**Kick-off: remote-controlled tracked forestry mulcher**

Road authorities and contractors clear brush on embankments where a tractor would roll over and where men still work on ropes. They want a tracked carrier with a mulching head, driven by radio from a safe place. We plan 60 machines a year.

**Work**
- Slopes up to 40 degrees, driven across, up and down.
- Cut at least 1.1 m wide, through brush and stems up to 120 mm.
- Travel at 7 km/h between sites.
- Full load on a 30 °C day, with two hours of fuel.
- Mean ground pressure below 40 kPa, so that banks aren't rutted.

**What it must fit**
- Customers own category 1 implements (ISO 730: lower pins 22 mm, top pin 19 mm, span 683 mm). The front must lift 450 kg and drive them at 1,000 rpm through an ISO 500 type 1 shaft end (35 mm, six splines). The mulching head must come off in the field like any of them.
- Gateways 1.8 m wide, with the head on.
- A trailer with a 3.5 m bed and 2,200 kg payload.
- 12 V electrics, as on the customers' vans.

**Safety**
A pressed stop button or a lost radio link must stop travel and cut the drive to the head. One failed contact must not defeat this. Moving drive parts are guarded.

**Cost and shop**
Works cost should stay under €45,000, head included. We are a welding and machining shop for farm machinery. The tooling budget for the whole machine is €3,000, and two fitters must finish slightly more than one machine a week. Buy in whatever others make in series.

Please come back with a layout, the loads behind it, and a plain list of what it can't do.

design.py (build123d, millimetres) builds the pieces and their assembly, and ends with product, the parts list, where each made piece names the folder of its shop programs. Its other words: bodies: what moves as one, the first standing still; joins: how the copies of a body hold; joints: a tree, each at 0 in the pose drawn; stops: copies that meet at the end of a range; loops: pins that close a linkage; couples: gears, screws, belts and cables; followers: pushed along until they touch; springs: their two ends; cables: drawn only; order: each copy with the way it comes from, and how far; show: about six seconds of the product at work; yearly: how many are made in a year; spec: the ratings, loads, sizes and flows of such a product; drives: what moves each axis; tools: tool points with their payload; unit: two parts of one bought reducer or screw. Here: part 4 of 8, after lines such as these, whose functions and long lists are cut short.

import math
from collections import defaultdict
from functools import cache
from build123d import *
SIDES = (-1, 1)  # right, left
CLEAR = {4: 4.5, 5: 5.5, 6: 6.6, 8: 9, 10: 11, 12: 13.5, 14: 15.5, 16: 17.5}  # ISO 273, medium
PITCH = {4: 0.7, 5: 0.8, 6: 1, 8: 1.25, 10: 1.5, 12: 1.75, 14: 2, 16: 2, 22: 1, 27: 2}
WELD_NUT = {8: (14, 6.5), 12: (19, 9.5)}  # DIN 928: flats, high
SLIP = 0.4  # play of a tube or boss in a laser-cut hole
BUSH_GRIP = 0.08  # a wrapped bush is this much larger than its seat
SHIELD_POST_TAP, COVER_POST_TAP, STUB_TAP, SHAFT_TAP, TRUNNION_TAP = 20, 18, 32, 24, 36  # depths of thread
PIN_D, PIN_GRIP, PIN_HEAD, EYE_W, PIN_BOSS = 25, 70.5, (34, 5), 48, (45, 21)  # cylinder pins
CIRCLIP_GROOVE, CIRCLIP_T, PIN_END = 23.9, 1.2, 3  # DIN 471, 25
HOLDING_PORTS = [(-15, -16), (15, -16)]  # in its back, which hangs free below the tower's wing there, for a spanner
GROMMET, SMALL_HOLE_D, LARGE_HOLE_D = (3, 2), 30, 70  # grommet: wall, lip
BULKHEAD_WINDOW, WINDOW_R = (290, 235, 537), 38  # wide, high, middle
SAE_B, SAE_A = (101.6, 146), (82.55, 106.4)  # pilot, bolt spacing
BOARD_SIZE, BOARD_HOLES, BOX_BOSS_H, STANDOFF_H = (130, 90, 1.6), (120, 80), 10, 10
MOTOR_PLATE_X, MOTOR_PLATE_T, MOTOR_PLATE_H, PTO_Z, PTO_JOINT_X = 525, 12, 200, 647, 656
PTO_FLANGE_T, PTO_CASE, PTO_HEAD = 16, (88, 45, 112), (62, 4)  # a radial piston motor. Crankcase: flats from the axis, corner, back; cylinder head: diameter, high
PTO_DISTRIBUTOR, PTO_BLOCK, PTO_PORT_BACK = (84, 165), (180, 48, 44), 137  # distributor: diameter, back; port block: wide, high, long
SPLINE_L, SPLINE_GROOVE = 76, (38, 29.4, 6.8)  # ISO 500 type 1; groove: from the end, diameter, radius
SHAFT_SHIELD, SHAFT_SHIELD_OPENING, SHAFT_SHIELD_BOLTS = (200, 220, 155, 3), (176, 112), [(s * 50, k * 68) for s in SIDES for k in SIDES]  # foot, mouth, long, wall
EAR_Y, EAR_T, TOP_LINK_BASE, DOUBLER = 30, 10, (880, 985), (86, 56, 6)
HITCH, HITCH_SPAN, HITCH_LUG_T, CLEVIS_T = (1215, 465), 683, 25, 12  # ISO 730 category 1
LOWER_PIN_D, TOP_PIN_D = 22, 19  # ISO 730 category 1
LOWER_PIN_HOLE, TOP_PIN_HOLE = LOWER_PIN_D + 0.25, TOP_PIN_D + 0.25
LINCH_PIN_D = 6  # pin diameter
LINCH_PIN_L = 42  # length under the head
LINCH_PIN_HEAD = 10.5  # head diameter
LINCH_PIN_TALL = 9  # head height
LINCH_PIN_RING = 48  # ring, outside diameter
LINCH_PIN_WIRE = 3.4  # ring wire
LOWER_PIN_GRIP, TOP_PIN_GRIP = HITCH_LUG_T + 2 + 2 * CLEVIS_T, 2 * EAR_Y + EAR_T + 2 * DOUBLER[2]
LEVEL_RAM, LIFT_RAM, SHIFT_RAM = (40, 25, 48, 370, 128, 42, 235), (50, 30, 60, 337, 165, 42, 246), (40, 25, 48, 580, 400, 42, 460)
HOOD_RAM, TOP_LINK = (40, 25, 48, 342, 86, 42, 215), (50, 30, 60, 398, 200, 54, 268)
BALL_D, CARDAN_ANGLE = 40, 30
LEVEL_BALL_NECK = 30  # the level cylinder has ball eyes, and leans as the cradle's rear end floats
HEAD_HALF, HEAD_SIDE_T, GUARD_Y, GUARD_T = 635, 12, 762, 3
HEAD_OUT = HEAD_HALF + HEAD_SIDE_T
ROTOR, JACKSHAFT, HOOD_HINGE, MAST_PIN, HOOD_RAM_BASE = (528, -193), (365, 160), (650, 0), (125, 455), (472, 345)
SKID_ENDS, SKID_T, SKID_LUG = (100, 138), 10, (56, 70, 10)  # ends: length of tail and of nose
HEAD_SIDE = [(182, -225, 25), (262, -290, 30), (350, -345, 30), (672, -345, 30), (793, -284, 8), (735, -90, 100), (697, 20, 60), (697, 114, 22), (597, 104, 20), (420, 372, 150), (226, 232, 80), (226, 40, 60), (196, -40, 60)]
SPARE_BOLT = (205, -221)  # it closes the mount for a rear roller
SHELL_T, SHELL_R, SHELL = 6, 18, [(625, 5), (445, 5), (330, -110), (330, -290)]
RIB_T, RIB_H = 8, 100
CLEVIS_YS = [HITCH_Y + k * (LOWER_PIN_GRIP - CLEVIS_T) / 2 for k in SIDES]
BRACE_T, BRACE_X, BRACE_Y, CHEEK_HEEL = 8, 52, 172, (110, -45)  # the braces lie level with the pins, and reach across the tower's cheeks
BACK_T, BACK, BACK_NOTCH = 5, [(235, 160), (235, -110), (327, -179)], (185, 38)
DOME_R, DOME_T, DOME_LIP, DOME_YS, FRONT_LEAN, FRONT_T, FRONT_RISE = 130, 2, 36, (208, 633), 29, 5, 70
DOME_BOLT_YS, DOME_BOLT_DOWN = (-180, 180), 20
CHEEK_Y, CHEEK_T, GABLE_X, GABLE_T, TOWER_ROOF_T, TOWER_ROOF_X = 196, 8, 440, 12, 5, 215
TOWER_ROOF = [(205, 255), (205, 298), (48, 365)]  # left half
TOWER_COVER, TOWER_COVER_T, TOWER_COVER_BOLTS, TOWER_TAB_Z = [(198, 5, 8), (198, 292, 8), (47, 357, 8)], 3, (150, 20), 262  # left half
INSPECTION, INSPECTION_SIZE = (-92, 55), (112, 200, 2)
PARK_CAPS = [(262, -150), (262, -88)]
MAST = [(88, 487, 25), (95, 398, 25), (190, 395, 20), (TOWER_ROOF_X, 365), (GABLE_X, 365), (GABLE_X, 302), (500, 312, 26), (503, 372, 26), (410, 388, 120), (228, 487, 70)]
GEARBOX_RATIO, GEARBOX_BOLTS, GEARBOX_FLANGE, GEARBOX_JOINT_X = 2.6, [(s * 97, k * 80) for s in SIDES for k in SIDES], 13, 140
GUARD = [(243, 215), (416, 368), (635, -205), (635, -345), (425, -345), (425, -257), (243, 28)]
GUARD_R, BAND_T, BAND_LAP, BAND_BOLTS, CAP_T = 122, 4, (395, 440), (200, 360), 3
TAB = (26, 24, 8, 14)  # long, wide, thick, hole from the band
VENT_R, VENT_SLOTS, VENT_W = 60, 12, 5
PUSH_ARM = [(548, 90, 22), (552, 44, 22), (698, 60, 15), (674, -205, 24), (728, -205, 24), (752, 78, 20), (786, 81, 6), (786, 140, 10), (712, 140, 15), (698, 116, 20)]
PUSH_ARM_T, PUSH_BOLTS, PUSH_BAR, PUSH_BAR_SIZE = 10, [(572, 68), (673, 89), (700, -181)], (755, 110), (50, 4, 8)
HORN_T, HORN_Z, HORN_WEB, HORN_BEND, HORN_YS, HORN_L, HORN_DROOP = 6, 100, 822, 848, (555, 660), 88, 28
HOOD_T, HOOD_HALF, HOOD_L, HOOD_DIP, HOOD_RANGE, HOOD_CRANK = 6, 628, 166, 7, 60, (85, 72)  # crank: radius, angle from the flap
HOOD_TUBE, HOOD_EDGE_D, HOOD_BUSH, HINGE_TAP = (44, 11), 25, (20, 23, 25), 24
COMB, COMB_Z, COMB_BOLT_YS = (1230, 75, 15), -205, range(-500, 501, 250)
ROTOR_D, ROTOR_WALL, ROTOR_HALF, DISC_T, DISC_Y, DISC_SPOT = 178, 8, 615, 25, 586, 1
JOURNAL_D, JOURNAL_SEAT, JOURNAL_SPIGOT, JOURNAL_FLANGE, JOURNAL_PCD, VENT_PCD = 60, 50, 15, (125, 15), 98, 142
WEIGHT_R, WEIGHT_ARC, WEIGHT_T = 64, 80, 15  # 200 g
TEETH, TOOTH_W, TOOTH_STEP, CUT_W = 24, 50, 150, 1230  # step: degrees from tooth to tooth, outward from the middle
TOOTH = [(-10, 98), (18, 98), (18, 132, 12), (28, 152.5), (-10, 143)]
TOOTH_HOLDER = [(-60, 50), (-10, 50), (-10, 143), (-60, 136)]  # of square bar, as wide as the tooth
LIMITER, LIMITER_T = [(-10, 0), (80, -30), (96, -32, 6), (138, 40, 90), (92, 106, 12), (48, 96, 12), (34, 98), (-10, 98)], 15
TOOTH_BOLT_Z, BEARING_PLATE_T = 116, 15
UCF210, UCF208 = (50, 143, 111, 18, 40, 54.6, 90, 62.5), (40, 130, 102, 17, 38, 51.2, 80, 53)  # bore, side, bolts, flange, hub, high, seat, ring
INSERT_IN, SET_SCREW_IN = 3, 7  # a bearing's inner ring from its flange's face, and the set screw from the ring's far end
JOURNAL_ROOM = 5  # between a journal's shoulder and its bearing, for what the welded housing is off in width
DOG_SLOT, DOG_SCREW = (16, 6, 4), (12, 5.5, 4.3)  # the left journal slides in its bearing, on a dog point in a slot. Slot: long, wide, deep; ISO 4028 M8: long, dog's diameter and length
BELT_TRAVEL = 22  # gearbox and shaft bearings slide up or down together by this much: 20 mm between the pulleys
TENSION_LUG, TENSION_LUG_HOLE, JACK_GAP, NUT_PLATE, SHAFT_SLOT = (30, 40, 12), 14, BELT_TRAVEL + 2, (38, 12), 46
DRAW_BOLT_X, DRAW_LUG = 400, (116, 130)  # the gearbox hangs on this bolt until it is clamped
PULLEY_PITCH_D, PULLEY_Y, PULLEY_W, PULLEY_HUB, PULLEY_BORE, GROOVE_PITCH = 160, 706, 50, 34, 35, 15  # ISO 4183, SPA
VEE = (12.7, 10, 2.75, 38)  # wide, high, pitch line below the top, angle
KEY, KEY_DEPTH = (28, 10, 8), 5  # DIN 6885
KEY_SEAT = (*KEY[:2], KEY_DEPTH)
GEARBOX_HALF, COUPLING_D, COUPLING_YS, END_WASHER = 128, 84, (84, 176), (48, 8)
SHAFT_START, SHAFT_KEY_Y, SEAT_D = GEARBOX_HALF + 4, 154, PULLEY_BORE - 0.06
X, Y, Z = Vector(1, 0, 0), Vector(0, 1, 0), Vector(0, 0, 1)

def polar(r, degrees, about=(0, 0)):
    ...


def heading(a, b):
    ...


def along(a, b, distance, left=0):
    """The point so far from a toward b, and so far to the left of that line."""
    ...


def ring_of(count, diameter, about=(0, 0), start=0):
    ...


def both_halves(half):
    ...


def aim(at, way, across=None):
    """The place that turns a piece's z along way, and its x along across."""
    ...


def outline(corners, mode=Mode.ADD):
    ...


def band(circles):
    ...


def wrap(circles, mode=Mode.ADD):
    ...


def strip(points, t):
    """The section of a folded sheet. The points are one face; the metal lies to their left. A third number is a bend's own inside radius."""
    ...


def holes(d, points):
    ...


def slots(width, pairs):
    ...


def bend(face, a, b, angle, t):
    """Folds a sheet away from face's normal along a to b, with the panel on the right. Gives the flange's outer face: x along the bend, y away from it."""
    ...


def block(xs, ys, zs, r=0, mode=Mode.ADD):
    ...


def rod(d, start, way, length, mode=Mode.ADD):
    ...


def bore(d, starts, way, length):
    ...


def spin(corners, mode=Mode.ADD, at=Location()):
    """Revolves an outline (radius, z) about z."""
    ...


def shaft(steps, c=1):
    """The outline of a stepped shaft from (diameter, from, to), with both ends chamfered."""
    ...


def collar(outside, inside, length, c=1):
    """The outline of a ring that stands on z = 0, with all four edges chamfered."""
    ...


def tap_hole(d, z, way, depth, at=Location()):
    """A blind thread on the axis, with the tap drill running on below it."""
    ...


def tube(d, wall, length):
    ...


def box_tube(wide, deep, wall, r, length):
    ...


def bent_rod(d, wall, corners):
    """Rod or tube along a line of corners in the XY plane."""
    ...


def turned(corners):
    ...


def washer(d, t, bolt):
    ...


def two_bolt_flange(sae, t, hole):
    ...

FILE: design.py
def make_linch_pin_pin():
    with BuildPart() as pin:
        with Locations((0, 0, LINCH_PIN_TALL / 2)):
            Cylinder(LINCH_PIN_HEAD / 2, LINCH_PIN_TALL)
        fillet(pin.edges().filter_by(GeomType.CIRCLE).sort_by(Axis.Z)[-1], 0.25 * LINCH_PIN_HEAD)
        with Locations((0, 0, -LINCH_PIN_L / 2)):
            Cylinder(LINCH_PIN_D / 2, LINCH_PIN_L)
        chamfer(pin.edges().filter_by(GeomType.CIRCLE).sort_by(Axis.Z)[0], 0.6 * LINCH_PIN_D, 0.25 * LINCH_PIN_D)  # the tapered tip
        with Locations(Location((0, 0, LINCH_PIN_TALL / 2), (0, 90, 0))):
            Cylinder(LINCH_PIN_WIRE / 2 + 0.15, LINCH_PIN_HEAD + 1, mode=Mode.SUBTRACT)  # the ring's ends turn in this hole
    return pin.part


def make_linch_pin_ring():
    r = (LINCH_PIN_RING - LINCH_PIN_WIRE) / 2
    out = (LINCH_PIN_HEAD + LINCH_PIN_WIRE) / 2
    down = math.sqrt(r * r - out * out)  # from the hole to the ring's middle
    lean = math.asin((LINCH_PIN_D + LINCH_PIN_WIRE + 0.1) / 2 / (down + r))  # closed, the ring rests on the pin's side
    with BuildPart() as ring:
        with BuildLine(Plane.XZ) as path:  # the two ends are bent straight into the head
            Line((0.5, 0), (out, 0))
            ThreePointArc((out, 0), (0, -down - r), (-out, 0))
            Line((-out, 0), (-0.5, 0))
            fillet([v for v in path.vertices() if abs(v.X) > 1], 1.5 * LINCH_PIN_WIRE)
        with BuildSketch(Plane((0.5, 0, 0), z_dir=(1, 0, 0))):
            Circle(LINCH_PIN_WIRE / 2)
        sweep(path=path.wires()[0])
    return Pos(0, 0, LINCH_PIN_TALL / 2) * Rot(math.degrees(lean), 0, 0) * ring.part


# ======== Bought hydraulics and drive line

def ram_ports(ram):
    return ram[5] + 22, ram[6]


def ram_eye(x, way, ball, neck, pin=Y):
    if ball:
        rod(58, (x, -12, 0), Y, 24)
        block(sorted((x, x + way * (neck + 2))), (-12, 12), (-15, 15))
        add(Pos(x) * Solid.make_sphere(BALL_D / 2 + 0.05), mode=Mode.SUBTRACT)
    else:
        rod(44, X * x - pin * EYE_W / 2, pin, EYE_W)
        block(sorted((x, x + way * (neck + 2))), (-14, 14), (-14, 14))
        rod(PIN_D + 0.1, X * x - pin * EYE_W / 2, pin, EYE_W, Mode.SUBTRACT)


def make_ram_barrel(ram, ball=False, pin=Y):
    bore_d, rod_d, tube_d, closed, stroke, neck, _ = ram
    front = closed - neck - 6
    with BuildPart() as part:
        rod(tube_d, (neck, 0, 0), X, front - neck)
        rod(tube_d + 2, (front - 24, 0, 0), X, 18)  # gland nut
        for x in ram_ports(ram):
            rod(24, (x, 0, 0), Z, tube_d / 2 + 12)
            rod(12, (x, 0, tube_d / 2 + 2), Z, 10, Mode.SUBTRACT)
        ram_eye(0, 1, ball, neck, pin)
        rod(bore_d, (neck + 12, 0, 0), X, stroke + 36, Mode.SUBTRACT)
        rod(rod_d + 0.1, (neck + 12, 0, 0), X, closed, Mode.SUBTRACT)
    return part.part


def make_ram_rod(ram, ball=False, pin=Y):
    """Drawn from its own eye."""
    bore_d, rod_d, _, closed, _, neck, _ = ram
    tail = neck + 12 - closed
    with BuildPart() as part:
        rod(bore_d - 0.1, (tail, 0, 0), X, 36)
        rod(rod_d, (tail, 0, 0), X, -tail - neck)
        ram_eye(0, -1, ball, neck, pin)
    return part.part


BURST_VALVE_PORTS = [(100, u, 52) for u, _ in HOLDING_PORTS]


def make_lift_barrel():
    (rear, front), face = ram_ports(LIFT_RAM), BURST_VALVE_PORTS[0][0]
    with BuildPart() as part:
        add(make_ram_barrel(LIFT_RAM))
        block((rear - 12, face), (-24, 24), (31, 62), 2)  # hose-burst valves
        rod(9, (rear, 0, 36), X, front - rear)
        rod(12, (front, 0, 32), Z, 10)
    return part.part


TOP_LINK_PORTS = [(128, 0, 68), (160, 0, 68)]


def make_top_link_barrel():
    rear, front = ram_ports(TOP_LINK)
    with BuildPart() as part:
        add(make_ram_barrel(TOP_LINK, ball=True))
        block((108, 180), (-17, 17), (36, 68), 2)  # pilot check valve
        rod(12, (rear, 0, 52), X, front - rear)
        for x in (rear, front):
            rod(22, (x, 0, 32), Z, 36)
        bore(12, TOP_LINK_PORTS, -Z, 10)
    return part.part


def make_top_link_ball():
    half = EAR_Y - EAR_T / 2
    with BuildPart() as part:
        Sphere(BALL_D / 2)
        Cylinder(12.5, 2 * half - 2)
        Cylinder(TOP_PIN_D / 2 + 0.1, 2 * half, mode=Mode.SUBTRACT)
    return part.part


def make_level_ball():
    with BuildPart() as part:
        Sphere(BALL_D / 2)
        Cylinder(LEVEL_BALL_NECK / 2, EYE_W)
        Cylinder((PIN_D + 0.1) / 2, EYE_W, mode=Mode.SUBTRACT)
    return part.part


ELBOW_H, ELBOW_L, FITTING_L = 26, 62, 50


def make_hose_elbow():
    with BuildPart() as part:
        add(Rot(90, 0, 0) * bent_rod(12, 0, [(0, -8), (0, ELBOW_H, 13), (ELBOW_L - 30, ELBOW_H)]))
        with BuildSketch():
            RegularPolygon(11, 6)
        extrude(amount=11)
        rod(19, (ELBOW_L - 36, 0, ELBOW_H), X, 36)  # crimped ferrule
    return part.part


def make_hose_fitting():
    with BuildPart() as part:
        with BuildSketch():
            RegularPolygon(11, 6)
        extrude(amount=11)
        rod(12, (0, 0, -8), Z, 24)
        rod(19, (0, 0, FITTING_L - 36), Z, 36)  # crimped ferrule
    return part.part


COUPLER_L, COUPLER_TAIL = 135, 34


def make_coupler():
    return turned([(0, -COUPLER_TAIL), (6, -COUPLER_TAIL), (6, -20), (8, -20), (8, 0), (15, 0), (15, 34), (13, 34), (13, 56), (15, 56), (15, 70), (10, 72), (10, 82), (12, 82), (12, 94), (7, 96), (9.5, 100), (9.5, COUPLER_L), (0, COUPLER_L)])


def make_coupler_nut():
    return make_nut(16, 22, 6)


def make_coupler_sleeve():
    return turned([(13, 34), (18, 34, 2), (18, 56, 2), (13, 56)])


def spline(z, length, grow=0, mode=Mode.ADD):
    """ISO 500 type 1: 35 mm, six splines."""
    with BuildSketch(Plane.XY.offset(z)) as flat:
        with PolarLocations(0, 3):
            Rectangle(40, 8.6 + 2 * grow)
        Circle(17.45 + grow, mode=Mode.INTERSECT)
        Circle(14.5 + grow)
    extrude(flat.sketch, length, mode=mode)


def splined_end(end, way):
    """With the groove that a yoke's bolt or pin lies in."""
    back, d, r = SPLINE_GROOVE
    spline(end, -way * SPLINE_L)
    add(Pos(0, 0, end - way * back) * Solid.make_torus(d / 2 + r, r), mode=Mode.SUBTRACT)


YOKE_HUB, TUBE_YOKE_L, SHAFT_END_GAP = 38, 84, 2
SPLINE_END = YOKE_HUB + SHAFT_END_GAP  # from a joint's centre
YOKE_BOLT = Vector(28, SPLINE_GROOVE[1] / 2 + 6.3, -SPLINE_END - SPLINE_GROOVE[0])  # under its head
CARDAN_TUBE_L, CARDAN_GUARD_L, BELL_R, BELL_LAP, GUARD_RING, CHAIN_EYE = 500, 520, 60, 15, (50, 72, 78), (47, 105)  # ring: diameter, from, to


def make_take_off_motor():
    (flat, corner, back), (d, tail), (wide, high, long) = PTO_CASE, PTO_DISTRIBUTOR, PTO_BLOCK
    with BuildPart() as part:
        with BuildSketch(Plane.XY.offset(-PTO_FLANGE_T)):  # crankcase of five cylinders
            outline([(*p, corner) for p in ring_of(5, 2 * flat / math.cos(math.pi / 5), start=-90)])
        extrude(amount=PTO_FLANGE_T - back)
        fillet(part.faces().sort_by(Axis.Z)[0].edges(), 14)
        for way in ring_of(5, 2, start=90):
            rod(PTO_HEAD[0], (0, 0, -(PTO_FLANGE_T + back) / 2), way, flat + PTO_HEAD[1])
        two_bolt_flange(SAE_B, -PTO_FLANGE_T, 12)
        spin([(0, -tail), (d / 2, -tail, 12), (d / 2, -10), (SAE_B[0] / 2, -10), (SAE_B[0] / 2, 9), (0, 9)])  # distributor and pilot
        block((-wide / 2, wide / 2), (-high / 2, high / 2), (-PTO_PORT_BACK - long / 2, long / 2 - PTO_PORT_BACK), 4)  # port block
        rod(28, (68, 0, long / 2 - PTO_PORT_BACK - 4), Z, 40)  # the rotor's brake valve
        spin([(0, 9), (20.05, 9), (20.05, -50), (30.05, -50), (30.05, -70), (0, -70)], Mode.SUBTRACT)
    return part.part


def make_take_off_shaft():
    end = PTO_JOINT_X - MOTOR_PLATE_X - SPLINE_END
    with BuildPart() as part:
        spin([(0, -69.9), (30, -69.9), (30, -50.1), (20, -50.1), (20, end - SPLINE_L), (0, end - SPLINE_L)])  # its shoulder lies between the motor's bearings
        splined_end(end, 1)
    return part.part


def yoke_fork(length):
    """A fork about the origin, with its pins along y and its hub toward -z."""
    with BuildSketch(Plane.XZ) as flat:
        wrap([(-15, -YOKE_HUB - 10, 0), (15, -YOKE_HUB - 10, 0), (0, 0, 15)])
        holes(20.1, [(0, 0)])
    extrude(flat.sketch, 44, both=True)
    block((-20, 20), (-32, 32), (-YOKE_HUB, 20), mode=Mode.SUBTRACT)
    rod(56, (0, 0, -YOKE_HUB), -Z, length - YOKE_HUB)


def make_cardan_yoke():
    length, (x, y, z) = SPLINE_END + SPLINE_L - 1, YOKE_BOLT
    with BuildPart() as part:
        yoke_fork(length)
        block((-x, x), (y - 14, y + 14), (z - 13.5, z + 13.5))
        spline(-length, length - YOKE_HUB, 0.03, Mode.SUBTRACT)
        bore(12, [YOKE_BOLT], -X, 2 * x)
        bore(13, [YOKE_BOLT], -X, x + 10)
    return part.part


def make_cardan_cross():
    with BuildPart() as part:
        for way in (X, Y):
            rod(20, way * -44, way, 88)
            rod(25, way * -31.9, way, 63.8)
    return part.part


def cardan_half(d, inside):
    ring, start, end = GUARD_RING
    with BuildPart() as part:
        yoke_fork(TUBE_YOKE_L)
        spin([(inside / 2, -TUBE_YOKE_L - 4), (0, -TUBE_YOKE_L - 4), (0, 2 - TUBE_YOKE_L), (d / 2, 2 - TUBE_YOKE_L), (d / 2, -CARDAN_TUBE_L), (inside / 2, -CARDAN_TUBE_L)])
        spin([(ring / 2, -start), (30, -start), (30, -end), (ring / 2, -end)], Mode.SUBTRACT)
    return part.part


def make_cardan_outer():
    return cardan_half(44, 36.1)


def make_cardan_inner():
    return cardan_half(36, 27)


def cardan_guard(d):
    """A tube with a ribbed bell. It stands still, on a ring that runs in the yoke's groove, and its chain holds it by the eye."""
    (ring, start, end), (eye_r, eye_z), r, out = GUARD_RING, CHAIN_EYE, d / 2, BELL_R + 3
    ribs = [corner for z in (-2, -18, -34) for corner in ((out, z), (out + 3, z - 4), (out, z - 8))]
    with BuildPart() as part:
        spin([(ring / 2 + 0.05, -start - 0.1), (44, -start - 0.1), (BELL_R, -58), (BELL_R, BELL_LAP), (out, BELL_LAP), *ribs, (out, -60), (r, -86),
              (r, -CARDAN_GUARD_L), (r - 2.5, -CARDAN_GUARD_L), (r - 2.5, 0.1 - end), (ring / 2 + 0.05, 0.1 - end)])
        block((-2, 2), (-eye_r - 7, 1 - r), (-eye_z - 8, -eye_z + 8))
        bore(6, [(-2, -eye_r, -eye_z)], X, 4)
    return part.part


def make_outer_guard():
    return cardan_guard(78)


def make_inner_guard():
    return cardan_guard(72)


CHAIN_HOLE = SHAFT_SHIELD[2] - 10


def make_shaft_shield():
    foot, mouth, long, wall = SHAFT_SHIELD
    with BuildPart() as part:  # it reaches more than 50 mm over the guard's bell, as ISO 4254-1 asks
        spin([(0, 0), (foot / 2, 0, wall), (mouth / 2, long), (mouth / 2 - wall, long), (foot / 2 - wall, wall), (0, wall)])
        with BuildSketch():
            SlotOverall(*SHAFT_SHIELD_OPENING)
            with Locations(*SHAFT_SHIELD_BOLTS):
                Circle(CLEAR[8] / 2)
        extrude(amount=wall, mode=Mode.SUBTRACT)
        for way in (X, Y):
            bore(6, [(0, 0, CHAIN_HOLE)], way, mouth)
    return part.part


# ======== Mulcher head

SKID_LINE = [along(HEAD_SIDE[2], HEAD_SIDE[1], SKID_ENDS[0]), HEAD_SIDE[2][:2], HEAD_SIDE[3][:2], along(HEAD_SIDE[3], HEAD_SIDE[4], SKID_ENDS[1])]
BELT_ANGLE = heading(ROTOR, JACKSHAFT)
FRONT_TOP = polar(DOME_R, FRONT_LEAN, JACKSHAFT)
FRONT = Plane((FRONT_TOP[0], 0, FRONT_TOP[1]), Y, (math.cos(math.radians(FRONT_LEAN)), 0, math.sin(math.radians(FRONT_LEAN))))  # outer face of the front panel; its y runs uphill


def bearing_bolts(unit, about):
    return ring_of(4, unit[2] * math.sqrt(2), about, 45)


def belt_slots(width, centres):
    slots(width, [((u, z - BELT_TRAVEL), (u, z + BELT_TRAVEL)) for u, z in centres])


def skid_lugs():
    """The foot of each lug on the skid, and the way that it stands."""
    return [(along(a, b, d), heading(a, b) + 90) for a, b, d in ((*SKID_LINE[1:3], 40), (*SKID_LINE[2:], 62))]


def make_head_side():
    with BuildPart() as part:
        with BuildSketch(Plane.XZ):
            outline(HEAD_SIDE)
            slots(JOURNAL_D + 4, [(ROTOR, (ROTOR[0], -400))])  # the rotor comes in from below
            holes(CLEAR[14], bearing_bolts(UCF210, ROTOR))
            belt_slots(SHAFT_SLOT, [JACKSHAFT])
            belt_slots(CLEAR[14], bearing_bolts(UCF208, JACKSHAFT))
            holes(12, [*PUSH_BOLTS, SPARE_BOLT])
            holes(HOOD_BUSH[0] + SLIP, [HOOD_HINGE])
            holes(12, [polar(SKID_LUG[1] - 24, way, foot) for foot, way in skid_lugs()])
        extrude(amount=HEAD_SIDE_T / 2, both=True)
    return part.part


def make_rotor_shell():
    with BuildPart() as part:
        with BuildSketch(Plane.XZ):
            strip([SHELL[0], *((*corner, SHELL_R) for corner in SHELL[1:-1]), SHELL[-1]], SHELL_T)
        extrude(amount=HEAD_HALF, both=True)
        bore(CLEAR[12], [(SHELL[-1][0], y, COMB_Z - 25) for y in COMB_BOLT_YS], X, SHELL_T)
    return part.part


DOME_Y = sum(DOME_YS) / 2
DOME_BOLTS = [s * DOME_Y + y for s in SIDES for y in DOME_BOLT_YS]


def make_head_back():
    (x, top), (half, low) = BACK[0], BACK_NOTCH
    with BuildPart() as part:
        with BuildSketch(Plane.XZ):
            strip(BACK, BACK_T)
        extrude(amount=HEAD_HALF, both=True)
        with BuildSketch(Plane.YZ.offset(x)):
            outline(both_halves([(half, low, 25), (half, top + 1)]))
        extrude(amount=BACK_T, mode=Mode.SUBTRACT)
        bore(CLEAR[6], [(x, y, top - DOME_BOLT_DOWN) for y in DOME_BOLTS], X, BACK_T)
        bore(CLEAR[8], [(x, *p) for p in tower_cover_bolts()[:2]], X, BACK_T)
    return part.part


def make_hitch_rib():
    x, (_, brow, chin, _) = BACK[0][0] + BACK_T, SHELL
    with BuildPart() as part:  # it stands behind a clevis plate, and leads its load into the rotor shell
        with BuildSketch(Plane.XZ):
            outline([(x, RIB_H), (x, -RIB_H), (chin[0], chin[1] - 15), chin, brow, (x + 20, RIB_H)])
        extrude(amount=RIB_T / 2, both=True)
    return part.part


def inspection_bolts():
    return [(INSPECTION[0] + s * (INSPECTION_SIZE[0] / 2 - 11), v - INSPECTION[1]) for s in SIDES for v in (-85, 45)]


def make_head_front():
    low = (polar(DOME_R - FRONT_T, FRONT_LEAN, JACKSHAFT)[1] - SHELL[0][1]) / math.cos(math.radians(FRONT_LEAN))
    tower = CHEEK_Y + CHEEK_T / 2
    with BuildPart() as part:
        with BuildSketch():
            outline(both_halves([(HEAD_HALF, -low), (HEAD_HALF, 0), (tower, 0), (tower, FRONT_RISE)]))
            holes(CLEAR[6], [*((y, -DOME_BOLT_DOWN) for y in DOME_BOLTS), *inspection_bolts()])
            with Locations((INSPECTION[0], -INSPECTION[1])):
                RectangleRounded(64, 150, 25, mode=Mode.SUBTRACT)
            slots(8, [((INSPECTION[0] + s * 72, v), (INSPECTION[0] + s * 72, v - 24)) for s in SIDES for v in (-30, -72, -114)])
        extrude(amount=-FRONT_T)
    return part.part


def make_tower_cheek():
    floor, rear, lean = SHELL[0][1], BACK[0][0] + BACK_T, math.radians(FRONT_LEAN)
    x, z = polar(DOME_R - FRONT_T, FRONT_LEAN, JACKSHAFT)
    with BuildPart() as part:
        with BuildSketch(Plane.XZ):
            outline([(rear, CHEEK_HEEL[1]), (rear + CHEEK_HEEL[0], floor), (x + (z - floor) * math.tan(lean), floor), (GABLE_X, z + (x - GABLE_X) / math.tan(lean)), (GABLE_X, 286), (BACK[0][0], 286), BACK[0], (rear, BACK[0][1])])
            belt_slots(SHAFT_SLOT, [JACKSHAFT])
        extrude(amount=CHEEK_T / 2, both=True)
    return part.part


def make_gearbox_plate():
    half, (_, eave, ridge) = CHEEK_Y - CHEEK_T / 2, TOWER_ROOF
    inside = [along(eave, ridge, d, TOWER_ROOF_T + 0.2) for d in (16.2, math.dist(eave, ridge) - 1.5)]
    with BuildPart() as part:
        with BuildSketch(Plane.YZ):
            outline(both_halves([(half, 30), (half, inside[0][1] - 3), *inside]))
            holes(12, [(y, JACKSHAFT[1] + z) for y, z in GEARBOX_BOLTS])
            holes(60, [(0, JACKSHAFT[1])])
        extrude(amount=-GABLE_T)
    return part.part


def park_cap_place(x, y):
    _, eave, ridge = TOWER_ROOF
    slope = (ridge[1] - eave[1]) / (eave[0] - ridge[0])
    return aim((x, y, eave[1] + (eave[0] + y) * slope), (0, -slope, 1))


def make_tower_roof():
    with BuildPart() as part:
        with BuildSketch(Plane.YZ.offset(TOWER_ROOF_X)):
            strip(both_halves(TOWER_ROOF), TOWER_ROOF_T)
        extrude(amount=GABLE_X - TOWER_ROOF_X)
        with Locations(*[park_cap_place(*p) for p in PARK_CAPS]):
            Cylinder(CLEAR[12] / 2, 2 * TOWER_ROOF_T + 2, mode=Mode.SUBTRACT)
        bore(CLEAR[10], [(DRAW_BOLT_X, 0, TOWER_ROOF[-1][1])], -Z, TOWER_ROOF_T)
    return part.part


def tower_cover_bolts():
    """Two in the head's back, two in tabs on the tower's cheeks."""
    return [(s * y, z) for y, z in (TOWER_COVER_BOLTS, (CHEEK_Y - CHEEK_T / 2 - TAB[3], TOWER_TAB_Z)) for s in SIDES]


def head_shield_bolts():
    return [(v, JACKSHAFT[1] + u) for u, v in SHAFT_SHIELD_BOLTS]


def make_tower_cover():
    with BuildPart() as part:
        with BuildSketch(Plane.YZ):
            outline(both_halves(TOWER_COVER))
            holes(CLEAR[8], tower_cover_bolts() + head_shield_bolts())
            with Locations((0, JACKSHAFT[1])):
                SlotOverall(*SHAFT_SHIELD_OPENING, rotation=90, mode=Mode.SUBTRACT)
        extrude(amount=-TOWER_COVER_T)
    return part.part


def make_nut_plate():
    wide, t = NUT_PLATE
    with BuildPart() as part:
        with BuildSketch():
            RectangleRounded(UCF208[2] + wide, wide, 8)
            holes(14, ring_of(2, UCF208[2]))
        extrude(amount=t)
    return part.part


def make_mast_plate():
    with BuildPart() as part:
        with BuildSketch(Plane.XZ):
            outline(MAST)
            holes(TOP_PIN_HOLE, [MAST_PIN])
            holes(PIN_D, [HOOD_RAM_BASE])
        extrude(amount=EAR_T / 2, both=True)
    return part.part


def make_clevis_plate():
    x = BACK[0][0]
    with BuildPart() as part:
        with BuildSketch(Plane.XZ):
            wrap([(x, -95, 0), (x, 95, 0), (0, 0, 34)])
            holes(LOWER_PIN_HOLE, [(0, 0)])
        extrude(amount=CLEVIS_T / 2, both=True)
    return part.part

def make_clevis_brace():
    x, y = BACK[0][0], CLEVIS_YS[0] - CLEVIS_T / 2
    with BuildPart() as part:  # takes the side load of steering and shifting
        with BuildSketch():
            outline([(x, y), (BRACE_X, y), (BRACE_X, y - 12), (x - 15, BRACE_Y), (x, BRACE_Y)])
        extrude(amount=BRACE_T / 2, both=True)
    return part.part


def make_clevis_web():
    with BuildPart() as part:
        with BuildSketch():
            Rectangle(BACK[0][0] - BRACE_X, LOWER_PIN_GRIP - 2 * CLEVIS_T, align=(Align.MAX, Align.CENTER))
        extrude(amount=BRACE_T / 2, both=True)
    return part.part


def make_inspection_plate():
    wide, high, t = INSPECTION_SIZE
    with BuildPart() as part:
        with BuildSketch():
            outline(both_halves([(wide / 2, -high / 2, 6), (wide / 2, high / 2, wide / 2 - 6)]))
            holes(CLEAR[6], [(y - INSPECTION[0], v + INSPECTION[1]) for y, v in inspection_bolts()])
        extrude(amount=t)
    return part.part


def make_shaft_cover():
    rear = (JACKSHAFT[0] - DOME_R, JACKSHAFT[1])
    apex = (rear[0], rear[1] + DOME_R * math.tan(math.radians(90 - FRONT_LEAN / 2)), DOME_R)
    with BuildPart() as part:
        with BuildSketch(Plane.XZ):
            strip([(rear[0], rear[1] - DOME_LIP), apex, polar(DOME_LIP, FRONT_LEAN - 90, FRONT_TOP)], DOME_T)
        extrude(amount=(DOME_YS[1] - DOME_YS[0]) / 2, both=True)
        bore(CLEAR[6], [(rear[0], y, rear[1] - DOME_BOLT_DOWN) for y in DOME_BOLT_YS], -X, DOME_T)
        bore(CLEAR[6], [FRONT.from_local_coords((y, -DOME_BOLT_DOWN)) for y in DOME_BOLT_YS], FRONT.z_dir, DOME_T)
    return part.part


BAND_W = GUARD_Y - HEAD_OUT
EAVE, APEX, KNEE, TOE, HEEL, ANKLE, HIP = GUARD
CAP_BOLT_YS, CAP_BOLT_Z, CAP_BOLT_ALONG = (-40, 40), 172, sum(BAND_LAP) / 2


def guard_strip(points, t, front, rear):
    with BuildPart() as part:
        with BuildSketch(Plane.XZ):
            strip(points, t)
        extrude(amount=BAND_W / 2, both=True)
        if front:
            x, z = along(KNEE, APEX, CAP_BOLT_ALONG, 10)
            u, v = polar(1, heading(KNEE, APEX) - 90)
            bore(CLEAR[6], [(x, y, z) for y in CAP_BOLT_YS], (u, 0, v), 20)
        if rear:
            bore(CLEAR[6], [(EAVE[0] - 10, y, CAP_BOLT_Z) for y in CAP_BOLT_YS], X, 20)
    return part.part


def band_seats():
    """Where the front band's bolts meet its outer face, and the way that they point."""
    runs = ((TOE, KNEE, 60), *((KNEE, APEX, d) for d in BAND_BOLTS))
    return [(along(a, b, d), heading(a, b) + 90) for a, b, d in runs]


def make_front_band():
    with BuildPart() as part:  # the right one; it comes off for a change of belts
        add(guard_strip([TOE, KNEE, along(KNEE, APEX, BAND_LAP[1])], BAND_T, True, False))
        for seat, way in band_seats():
            bore(CLEAR[8], [lengthwise(seat, BAND_W / 2 - TAB[3])], slant(way), BAND_T)
    return part.part


def make_left_front_band():
    with BuildPart() as part:
        add(mirror(make_front_band(), Plane.XZ, mode=Mode.PRIVATE))
    return part.part


def make_rear_band():
    return guard_strip([(EAVE[0], CAP_BOLT_Z + 20), HIP, ANKLE, HEEL], BAND_T, False, True)


def make_guard_cap():
    return guard_strip([(EAVE[0], CAP_BOLT_Z - 20), EAVE, (*APEX, GUARD_R), along(KNEE, APEX, BAND_LAP[0])], CAP_T, True, True)


def guard_tabs():
    """Where each tab meets the band, and the way that it points."""
    tabs = [(along(a, b, d, BAND_T), heading(a, b) + 90) for a, b, d in ((EAVE, HIP, 80), (HIP, ANKLE, 125), (TOE, KNEE, 28), (KNEE, APEX, 228))]
    return [*tabs, (polar(GUARD_R - 0.8, 90, JACKSHAFT), 270)]


def make_guard_tab():
    long, wide, t, hole = TAB
    with BuildPart() as part:
        with BuildSketch():
            outline([(0, -wide / 2), (long, -wide / 2, 10), (long, wide / 2, 10), (0, wide / 2)])
            holes(8, [(hole, 0)])
        extrude(amount=t / 2, both=True)
    return part.part


def make_belt_cover():
    with BuildPart() as part:
        with BuildSketch(Plane.XZ):
            outline([(*EAVE, 6), (*APEX, GUARD_R), (*KNEE, 8), (TOE[0], TOE[1] + 2, 5), (HEEL[0], HEEL[1] + 2, 5), (*ANKLE, 5), (*HIP, 8)])
            holes(CLEAR[8], [polar(TAB[3], way, foot) for foot, way in guard_tabs()])
            for k in range(VENT_SLOTS):
                SlotArc(Edge.make_three_point_arc(*(polar(VENT_R, 360 * k / VENT_SLOTS + a, JACKSHAFT) for a in (-7, 0, 7))), VENT_W, mode=Mode.SUBTRACT)
        extrude(amount=GUARD_T / 2, both=True)
    return part.part


SKID_W = GUARD_Y + GUARD_T - HEAD_HALF


def make_skid():
    with BuildPart() as part:
        with BuildSketch(Plane.XZ):
            strip(SKID_LINE[::-1], SKID_T)
        extrude(amount=SKID_W / 2, both=True)
    return part.part


def make_skid_lug():
    wide, high, t = SKID_LUG
    with BuildPart() as part:
        with BuildSketch():
            outline([(0, -wide / 2), (high, -wide / 2, 20), (high, wide / 2, 20), (0, wide / 2)])
            holes(CLEAR[12], [(high - 24, 0)])
        extrude(amount=t / 2, both=True)
    return part.part


def make_bearing_plate():
    with BuildPart() as part:
        with BuildSketch(Plane.XZ):
            outline(both_halves([(78, SKID_LINE[1][1] - ROTOR[1] + 2, 10), (78, 78, 22)]))
            holes(JOURNAL_D + 2, [(0, 0)])
            holes(14, bearing_bolts(UCF210, (0, 0)))
        extrude(amount=BEARING_PLATE_T / 2, both=True)
    return part.part


def make_counter_comb():
    long, high, t = COMB
    step = long / TEETH
    with BuildPart() as part:
        with BuildSketch(Plane.YZ):
            teeth = [(-long / 2 + k * step / 2, -high + 22 * (k % 2 == 0), *([5] if 0 < k < 2 * TEETH else [])) for k in range(2 * TEETH + 1)]
            outline([(-long / 2, 0), *teeth, (long / 2, 0)])
            holes(12, [(y, -25) for y in COMB_BOLT_YS])
        extrude(amount=t)
    return part.part


def make_push_arm():
    with BuildPart() as part:
        with BuildSketch(Plane.XZ):
            outline(PUSH_ARM)
            holes(CLEAR[12], PUSH_BOLTS)
        extrude(amount=PUSH_ARM_T / 2, both=True)
    return part.part


def make_push_bar():
    side, wall, r = PUSH_BAR_SIZE
    return box_tube(side, side, wall, r, 2 * HEAD_OUT)


def make_horn_plate():
    root, (inner, outer) = PUSH_BAR[0] + PUSH_BAR_SIZE[0] / 2, HORN_YS
    half = [(root, HEAD_OUT - 2), (root + 10, HEAD_OUT - 2), (root + 22, outer), (HORN_BEND, outer), (HORN_BEND, inner), (HORN_WEB, inner - 35, 70)]
    with BuildPart() as part:
        with BuildSketch():
            outline([*half, *((x, -y, *r) for x, y, *r in reversed(half))])
        extrude(amount=-HORN_T)
        for s in SIDES:
            horn = bend(Plane.XY, *[(HORN_BEND, s * outer), (HORN_BEND, s * inner)][::s], HORN_DROOP, HORN_T)
            wide = outer - inner
            with BuildSketch(horn):
                outline([(u if s > 0 else wide - u, *rest) for u, *rest in ((0, 0), (wide, 0), (wide - 48, 35, 90), (2, HORN_L + 12, 4))])
            extrude(amount=-HORN_T)
    return part.part


# The hood's pieces are drawn from its hinge, with x along the flap.
def make_hood_flap():
    with BuildPart() as part:
        with BuildSketch():
            with Locations((HOOD_TUBE[0] / 2, 0)):
                Rectangle(HOOD_L - HOOD_TUBE[0] / 2 - HOOD_EDGE_D / 2, 2 * HOOD_HALF, align=(Align.MIN, Align.CENTER))
        extrude(amount=HOOD_T / 2, both=True)
    return part.part


def make_hood_tube():
    half = HEAD_HALF - 1
    with BuildPart() as part:
        add(tube(*HOOD_TUBE, 2 * half))
        for s in SIDES:
            seat, floor = HOOD_BUSH[1] / 2, half - HOOD_BUSH[2] - 5  # reamed, with the drill's step below
            spin([(r, s * z) for r, z in ((0, half), (seat, half), (seat, floor), (seat - 0.15, floor), (seat - 0.15, floor - 0.5), (0, floor - 7.3))], Mode.SUBTRACT)
    return part.part


def make_hood_edge():
    with BuildPart() as part:
        rod(HOOD_EDGE_D, (0, 0, -HOOD_HALF), Z, 2 * HOOD_HALF)
    return part.part


def make_hood_lug():
    pin = polar(*HOOD_CRANK)
    with BuildPart() as part:
        with BuildSketch(Plane.XZ):
            wrap([(0, HOOD_T / 2, 0), (95, HOOD_T / 2, 0), (*pin, 25)])
            holes(HOOD_TUBE[0] + SLIP, [(0, 0)])
            holes(PIN_D, [pin])
        extrude(amount=EAR_T / 2, both=True)
    return part.part


def make_hinge_rod():
    with BuildPart() as part:
        rod(HOOD_BUSH[0], (0, 0, -HEAD_OUT), Z, 2 * HEAD_OUT)  # it goes through both side plates and bears in them; its end bolts keep it in
        for s in SIDES:
            tap_hole(12, s * HEAD_OUT, -s, HINGE_TAP)
    return part.part


DISC_R = ROTOR_D / 2 - ROTOR_WALL - SLIP / 2
JOURNAL_BOLTS, DISC_VENTS = ring_of(6, JOURNAL_PCD, start=30), ring_of(2, VENT_PCD)


def make_rotor_tube():
    return tube(ROTOR_D, ROTOR_WALL, 2 * ROTOR_HALF)


def rotor_disc_blank():
    with BuildPart() as part:
        with BuildSketch():
            Circle(DISC_R)
            holes(JOURNAL_D, [(0, 0)])
            holes(8, DISC_VENTS)  # they vent the tube while it is welded, and are plugged afterwards
        extrude(amount=-DISC_T)
    return part.part


def make_rotor_disc():
    with BuildPart() as part:  # the journal's seat is faced, bored and tapped when the whole rotor is welded, in line with the other end's
        add(rotor_disc_blank())
        bore(JOURNAL_FLANGE[0] + 1, [(0, 0, 0)], -Z, DISC_SPOT)
        bore(12, [(*p, 0) for p in JOURNAL_BOLTS], -Z, DISC_T)
    return part.part


def make_balance_weight():
    with BuildPart() as part:
        with BuildSketch():
            outline([(0, 0), *(polar(2 * DISC_R, s * WEIGHT_ARC / 2) for s in SIDES)])
            Circle(DISC_R, mode=Mode.INTERSECT)
            holes(2 * WEIGHT_R, [(0, 0)])
        extrude(amount=WEIGHT_T)
    return part.part


SHAFT_END, KEY_Y, JOURNAL_SHOULDER = PULLEY_Y + PULLEY_HUB - 1, PULLEY_Y + PULLEY_HUB / 2 - 0.5, HEAD_OUT + INSERT_IN - JOURNAL_ROOM
DOG_Y = HEAD_OUT + UCF210[5] - SET_SCREW_IN
FLANGE_YS = (DISC_Y - DISC_SPOT, DISC_Y - DISC_SPOT + JOURNAL_FLANGE[1])


def key_seat(z, size=KEY_SEAT, d=PULLEY_BORE):
    long, wide, deep = size
    with BuildSketch(Plane((d / 2 - deep, 0, z), Z, X)) as flat:
        SlotOverall(long, wide)
    extrude(flat.sketch, deep + 1, mode=Mode.SUBTRACT)


def make_rotor_journal():
    seat, face = FLANGE_YS
    with BuildPart() as part:
        spin(shaft([(JOURNAL_D - 0.02, seat - JOURNAL_SPIGOT, seat), (JOURNAL_FLANGE[0], seat, face), (JOURNAL_D, face, JOURNAL_SHOULDER), (JOURNAL_SEAT, JOURNAL_SHOULDER, PULLEY_Y), (SEAT_D, PULLEY_Y, SHAFT_END)]))
        bore(CLEAR[12], [(*p, seat) for p in JOURNAL_BOLTS], Z, JOURNAL_FLANGE[1])
        tap_hole(12, SHAFT_END, -1, SHAFT_TAP)
        key_seat(KEY_Y)
        key_seat(DOG_Y, DOG_SLOT, JOURNAL_SEAT)
    return part.part


def make_cross_shaft():
    with BuildPart() as part:
        spin(shaft([(SEAT_D, SHAFT_START, COUPLING_YS[1]), (UCF208[0], COUPLING_YS[1], PULLEY_Y), (SEAT_D, PULLEY_Y, SHAFT_END)]))
        tap_hole(12, SHAFT_END, -1, SHAFT_TAP)
        key_seat(KEY_Y)
        key_seat(SHAFT_KEY_Y)
    return part.part


def make_tooth_holder():
    with BuildPart() as part:
        with BuildSketch(Plane.XZ):
            outline(TOOTH_HOLDER)
            holes(ROTOR_D, [(0, 0)])
        extrude(amount=TOOTH_W / 2, both=True)
        bore(CLEAR[16], [(TOOTH_HOLDER[0][0], 0, TOOTH_BOLT_Z)], X, TOOTH[0][0] - TOOTH_HOLDER[0][0])
    return part.part


def make_bite_limiter():
    with BuildPart() as part:  # its ledge keeps the tooth from turning, and its hump limits the bite
        with BuildSketch(Plane.XZ):
            outline(LIMITER)
            holes(ROTOR_D, [(0, 0)])
        extrude(amount=LIMITER_T / 2, both=True)
    return part.part


def make_tooth():
    with BuildPart() as part:
        with BuildSketch(Plane.XZ):
            outline(TOOTH)
        extrude(amount=TOOTH_W / 2, both=True)
        bore(16, [(TOOTH[0][0], 0, TOOTH_BOLT_Z)], X, TOOTH[1][0] - TOOTH[0][0])
    return part.part


GROOVES = [PULLEY_W / 2 + k * GROOVE_PITCH for k in (-1, 0, 1)]
PULLEY_R, GROOVE_DEPTH, PULLEY_RECESS = PULLEY_PITCH_D / 2 + VEE[2], 14, 56
GROOVE_FLOOR = VEE[0] - 2 * GROOVE_DEPTH * math.tan(math.radians(VEE[3] / 2))
KEYWAY_TOP = PULLEY_BORE / 2 + KEY[2] - KEY_DEPTH + 0.3


def make_pulley():
    r, vees = PULLEY_BORE / 2, []
    for z in GROOVES:
        vees += [(PULLEY_R, z - VEE[0] / 2), (PULLEY_R - GROOVE_DEPTH, z - GROOVE_FLOOR / 2), (PULLEY_R - GROOVE_DEPTH, z + GROOVE_FLOOR / 2), (PULLEY_R, z + VEE[0] / 2)]
    with BuildPart() as part:
        spin([(r, 0), (PULLEY_R, 0), *vees, (PULLEY_R, PULLEY_W), (PULLEY_RECESS, PULLEY_W), (PULLEY_RECESS, PULLEY_HUB), (r, PULLEY_HUB)])
        block((0, KEYWAY_TOP), (-KEY[1] / 2, KEY[1] / 2), (0, PULLEY_HUB), mode=Mode.SUBTRACT)
    return part.part


def make_end_washer():
    return washer(*END_WASHER, 12)


def make_v_belt():
    wide, high, up, angle = VEE
    low, r = wide / 2 - high * math.tan(math.radians(angle / 2)), PULLEY_PITCH_D / 2
    path = Wire(band([(0, 0, r), (math.dist(ROTOR, JACKSHAFT), 0, r)]))
    with BuildPart() as part:
        with BuildSketch(Plane((0, r, 0), Y, -X)):
            outline([(up, -wide / 2), (up, wide / 2), (up - high, low), (up - high, -low)])
        sweep(path=path)
    return part.part


def make_bearing_housing(unit):
    _, side, bolts, t, hub, _, seat, ring = unit
    with BuildPart() as part:
        with BuildSketch():
            RectangleRounded(side, side, (side - bolts) / 2)
            holes(16, bearing_bolts(unit, (0, 0)))
        extrude(amount=t)
        spin([(0, t), (seat / 2 + 10, t), (seat / 2 + 6, hub), (0, hub)])
        rod(7, (0, 0, t + 10), X, seat / 2 + 18)  # grease nipple
        rod(ring + 0.1, (0, 0, 0), Z, hub, Mode.SUBTRACT)
        rod(seat, (0, 0, 0), Z, 10, Mode.SUBTRACT)
        rod(seat - 8, (0, 0, hub - 6), Z, 6, Mode.SUBTRACT)
    return part.part


def make_bearing_insert(unit):
    d, high, ring = unit[0], unit[5], unit[7]
    with BuildPart() as part:
        spin([(r, z + INSERT_IN) for r, z in collar(ring, d, high - INSERT_IN, 0.6)])
        rod(8, (0, 0, high - SET_SCREW_IN), X, ring, Mode.SUBTRACT)
    return part.part


GEARBOX_FACE = GABLE_X - GABLE_T - JACKSHAFT[0]


def make_gearbox_case():
    with BuildPart() as part:
        block((-65, GEARBOX_FACE), (-75, 75), (-68, 68), 8)
        with BuildSketch(Plane.YZ.offset(GEARBOX_FACE)):
            outline(both_halves([(116, -116, 10), (116, 116, 10), (14, DRAW_LUG[1])]))
            belt_slots(CLEAR[12], GEARBOX_BOLTS)
        extrude(amount=-GEARBOX_FLANGE)
        block((DRAW_BOLT_X - JACKSHAFT[0] - 14, GEARBOX_FACE), (-14, 14), DRAW_LUG)
        rod(80, (-90, 0, 0), X, 30)
        rod(90, (0, -82, 0), Y, 164)
        block((-57, 57), (-60, 60), (-60, 60), 6, Mode.SUBTRACT)
        rod(56.1, (0, -90, 0), Y, 180, Mode.SUBTRACT)
        rod(40.1, (-90, 0, 0), X, 40, Mode.SUBTRACT)
        bore(10, [(DRAW_BOLT_X - JACKSHAFT[0], 0, DRAW_LUG[0])], Z, DRAW_LUG[1] - DRAW_LUG[0])
    return part.part


def make_gearbox_input():
    end = GEARBOX_JOINT_X + SPLINE_END - JACKSHAFT[0]
    with BuildPart() as part:
        spin([(0, end + SPLINE_L), (20, end + SPLINE_L), (20, -56.8), (52, -56.8), (52, -41), (44, -33), (0, -33)])  # crown wheel
        splined_end(end, -1)
    return part.part


def make_gearbox_output():
    end, shoulder = GEARBOX_HALF, COUPLING_YS[0]
    with BuildPart() as part:
        spin([(0, -shoulder), (28, -shoulder), (28, 44.5), (32.5, 44.5), (40.5, 52.5), (40.5, 59.8), (28, 59.8), (28, shoulder), (0, shoulder)])  # with its pinion
        spin(shaft([(SEAT_D, -end, end)]))
        for s in SIDES:  # keys
            block((0, KEYWAY_TOP - 0.3), (-KEY[1] / 2, KEY[1] / 2), sorted((s * (shoulder + 4), s * (end - 4))))
    return part.part


def make_gear_coupling():
    (start, end), r = COUPLING_YS, COUPLING_D / 2
    with BuildPart() as part:
        spin([(0, start), (26, start), (26, start + 14), (r, start + 14, 2), (r, end - 14, 2), (26, end - 14), (26, end), (0, end)])
        bore(PULLEY_BORE, [(0, 0, start)], Z, end - start)
        block((0, KEYWAY_TOP), (-KEY[1] / 2, KEY[1] / 2), (start, end), mode=Mode.SUBTRACT)
    return part.part


# ======== Standard parts

FLANGE_BOLT = {6: (10, 6.6, 14.2, 1.1), 8: (13, 8.1, 18, 1.2), 10: (15, 9.2, 22.3, 1.5), 12: (16, 11.5, 26.6, 1.8), 14: (18, 12.8, 30.5, 2.1), 16: (21, 14.4, 35, 2.4)}  # DIN 6921: flats, high, flange, edge
BASE_NUT = (18, 1.2, 9, 6)  # M6 weld nut with a round base: base, thick, barrel, high


def hexagon(flats, high):
    with BuildSketch() as flat:
        RegularPolygon(flats / 2, 6, major_radius=False)
    extrude(flat.sketch, high)
    spin([(0, 0), (flats, 0), (flats, high - 0.3 * flats), (0.475 * flats, high), (0, high)], Mode.INTERSECT)


def shank(d, length, top=0):
    c = 0.6 * PITCH[d]
    spin([(0, -length), (d / 2 - c, -length), (d / 2, c - length), (d / 2, top), (0, top)])


def make_flange_bolt(d, length):
    flats, high, across, edge = FLANGE_BOLT[d]
    with BuildPart() as part:
        hexagon(flats, high)
        spin([(0, 0), (across / 2, 0), (across / 2, edge), (flats / 2 - 0.1, edge + 0.22 * (across - flats)), (0, edge + 0.22 * (across - flats))])
        shank(d, length)
    return part.part


def make_weld_nut(d):
    flats, high = WELD_NUT[d]
    with BuildPart() as part:
        with BuildSketch():
            Rectangle(flats, flats)
            holes(d, [(0, 0)])
        extrude(amount=high)
    return part.part


def make_base_nut():
    base, t, barrel, high = BASE_NUT
    return turned([(3, 0), (base / 2, 0), (base / 2, t), (barrel / 2, t), (barrel / 2, high), (3, high)])


def make_grommet(hole_d, t):
    """For a panel from z = -t to 0."""
    bore_r, r, lip = hole_d / 2 - GROMMET[0], hole_d / 2, GROMMET[1]
    return turned([(bore_r, lip), (r + 4, lip), (r + 4, 0), (r, 0), (r, -t), (r + 4, -t), (r + 4, -t - lip), (bore_r, -t - lip)])


def make_trim(window, t):
    """Edge trim round a window in a panel from z = -t to 0."""
    (wide, high, *_), (wall, lip) = window, GROMMET
    with BuildPart() as part:
        for grow, z, deep in ((4, 0, lip), (0, -t, t), (4, -t - lip, lip)):
            with BuildSketch(Plane.XY.offset(z)):
                RectangleRounded(wide + 2 * grow, high + 2 * grow, WINDOW_R + grow)
                RectangleRounded(wide - 2 * wall, high - 2 * wall, WINDOW_R - wall, mode=Mode.SUBTRACT)
            extrude(amount=deep)
    return part.part


def make_seal_ring(seal):
    _, outside, t, web, _ = seal
    return turned([(web / 2, 0), (outside / 2, 0), (outside / 2, t), (web / 2, t)])


def make_seal_lip(seal):
    """Drawn before it is squeezed."""
    inside, _, t, web, rise = seal
    r, w = inside / 2, web / 2
    near, far = r + (w - r) / 4, (r + w) / 2
    return turned([(r, 0.3 * t), (near, -rise), (far, -rise), (w, 0), (w, t), (far, t + rise), (near, t + rise), (r, 0.7 * t)])


def make_nut(d, flats, high, across=0):
    with BuildPart() as part:
        hexagon(flats, high)
        if across:
            rod(across, (0, 0, 0), Z, 0.15 * d)
        bore(d, [(0, 0, 0)], Z, high)
    return part.part


def make_set_screw():
    with BuildPart() as part:
        shank(8, 8)
        with BuildSketch():
            RegularPolygon(2, 6, major_radius=False)
        extrude(amount=-3.1, mode=Mode.SUBTRACT)
    return part.part


def make_dog_screw():
    length, dog_d, dog_l = DOG_SCREW
    with BuildPart() as part:
        shank(8, length - dog_l)
        rod(dog_d, (0, 0, 0), -Z, length)
        with BuildSketch():
            RegularPolygon(2, 6, major_radius=False)
        extrude(amount=-3.1, mode=Mode.SUBTRACT)
    return part.part


def make_countersunk_screw(d, length, socket):
    """ISO 10642."""
    with BuildPart() as part:
        spin([(0, 0), (1.12 * d, 0), (d / 2, -0.62 * d), (0, -0.62 * d)])
        shank(d, length, -0.6 * d)
        with BuildSketch():
            RegularPolygon(socket / 2, 6, major_radius=False)
        extrude(amount=-0.44 * d, mode=Mode.SUBTRACT)
    return part.part


def make_pan_screw(length):
    with BuildPart() as part:
        spin([(0, 0), (4, 0), (4, 1.3), (2.4, 3.1), (0, 3.1)])
        shank(4, length)
    return part.part


def make_standoff():
    with BuildPart() as part:
        hexagon(7, STANDOFF_H)
        shank(4, 8)
        bore(4, [(0, 0, STANDOFF_H)], -Z, 7)
    return part.part


def make_lashing_eye():
    with BuildPart() as part:
        shank(12, 25)
        spin([(0, 0), (15, 0), (15, 4.5), (4, 10), (0, 10)])
        with Locations(Location((0, 0, 26), (90, 0, 0))):
            Torus(21, 6)
    return part.part


def make_circlip():
    with BuildPart() as part:
        with BuildSketch():
            with Locations((0, 0.6)):
                Circle(14.35)
            with Locations((0, -13)):
                Rectangle(12.2, 6)
            holes(CIRCLIP_GROOVE, [(0, 0)])
            Rectangle(4.2, 20, align=(Align.CENTER, Align.MAX), mode=Mode.SUBTRACT)
            holes(2, [(s * 4.1, -13.8) for s in SIDES])
        extrude(amount=CIRCLIP_T)
    return part.part


def make_bush(inside, outside, length, across=0):
    """A wrapped composite bush that goes in along z; with a flange, z = 0 is under the flange."""
    a, b = inside / 2, (outside + BUSH_GRIP) / 2
    if across:
        return turned([(a, -2), (across / 2, -2), (across / 2, 0), (b, 0), (b, length - 3), (b - 0.4, length - 2), (a, length - 2)])
    return turned(collar(2 * b, inside + 0.06, length, 0.3))


def make_key():
    with BuildPart() as part:
        with BuildSketch():
            SlotOverall(*KEY[:2])
        extrude(amount=KEY[2])
    return part.part


# ======== Putting it together

PLACES, BODIES, JOINS, JOINTS, LOOPS = defaultdict(list), {"frame": []}, [], [], []
HOME = Location()


def listed(vector):
    return [round(c, 4) for c in Vector(vector)]


def join(how, firsts, seconds):
    JOINS.extend([a, b, how] for a in firsts for b in seconds)


def pivot(at, axis):
    """Not rounded: the pins of a linkage on the tilted head must stay parallel, or it binds."""
    return {"at": list(Vector(at)), "axis": list(Vector(axis).normalized())}


def joint(name, on, at, axis, kind="hinge", moves=None, **words):
    JOINTS.append({"name": name, "type": kind, "on": on, "moves": moves or name, **pivot(at, axis), **words})


def lengthwise(point, y=0):
    """A point of a lengthwise outline, in space."""
    return Vector(point[0], y, point[1])


def slant(degrees):
    return lengthwise(polar(1, degrees))


class Bench:
    """A sub-assembly, with its own frame. Its pieces are listed in the order in which they go on."""

    def __init__(self, name, body, frame=HOME):
        self.name, self.body, self.frame, self.steps = name, body, frame, []

    def point(self, at):
        return (self.frame * Pos(Vector(at))).position

    def way(self, vector):
        return self.point(vector) - self.frame.position

    def place(self, piece, at, body=None):
        PLACES[piece].append(self.frame * at)
        copy = f"{piece}-{len(PLACES[piece])}"
        BODIES.setdefault(body or self.body, []).append(copy)
        return copy

    def step(self, copies, way=None, travel=0, **words):
        """way is where the copies come from, or a list of moves from their place outward."""
        if isinstance(way, list):
            words["path"] = [listed(self.way(move)) for move in way]
        elif way is not None:
            words.update({"from": listed(self.way(way).normalized()), "travel": travel})
        self.steps.append({"put": copies, **words})
        return copies

    def put(self, piece, places, way=None, travel=0, weld=(), press=(), body=None, **words):
        copies = [self.place(piece, at, body) for at in (places if isinstance(places, list) else [places])]
        join("weld", copies, weld)
        join("press", copies, press)
        return self.step(copies, way, travel, **words)

    def bolt(self, d, length, points, out, then=None):
        """Bolts whose heads look out; then is how they get there, if that isn't straight."""
        return self.put(f"Flange bolt M{d}x{length}", [aim(p, out) for p in points], [out * (length + 2), *then] if then else out, length + 2)

    def nut(self, d, points, out, way=None):
        return self.put(f"Flange nut M{d}", [aim(p, out) for p in points], way or out, 2 * d)

    def weld_nuts(self, d, points, out, sheet, across=None):
        """Projection-welded to the sheet before it is painted."""
        return self.put(f"Weld nut M{d}", [aim(p, out, across) for p in points], out, d, weld=sheet)

    def grommet(self, piece, points, out):
        return self.put(piece, [aim(p, out) for p in points], out, 20)

    def take(self, bench, way=None, travel=0):
        self.steps.append({"group": bench.name, "steps": bench.steps})
        self.step(["@" + bench.name], way, travel)

    def cylinder_pin(self, head, way, body=None, piece="Cylinder pin", grip=PIN_GRIP, aside=None):
        self.put(piece, aim(head, way), -way, grip + 12, body=body)
        self.put("Circlip", aim(Vector(head) + way * (grip + 0.05), way), [way * 10, aside] if aside else way, 10, body=body)

    def cylinder(self, piece, name, ram, base, eye, pin, to, way=None, travel=0, ports=None, balls=False):
        """A cylinder from this bench's body to another, with its ports toward (eye - base) x pin if they have no other way."""
        line = (eye - base).normalized()
        out = (eye - base).length - ram[3]
        halves = ("barrel", base), ("rod", eye)
        copies = [self.place(f"{piece} {half}", aim(at, ports or line.cross(pin), line), f"{name} {half}") for half, at in halves]
        if balls:
            copies += [self.place(f"{piece} ball", aim(at, pin), f"{name} {half}") for half, at in halves]
        joint(f"{name} barrel", to[0], self.point(base), self.way(pin))
        joint(f"{name} rod", f"{name} barrel", self.point(eye), self.way(line), "slide", range=[round(-out, 1), round(ram[4] - out, 1)])
        LOOPS.append({"between": [f"{name} rod", to[1]], **pivot(self.point(eye), self.way(pin))})
        return self.step(copies, way, travel)


SIDE_NAME = {-1: "right", 1: "left"}
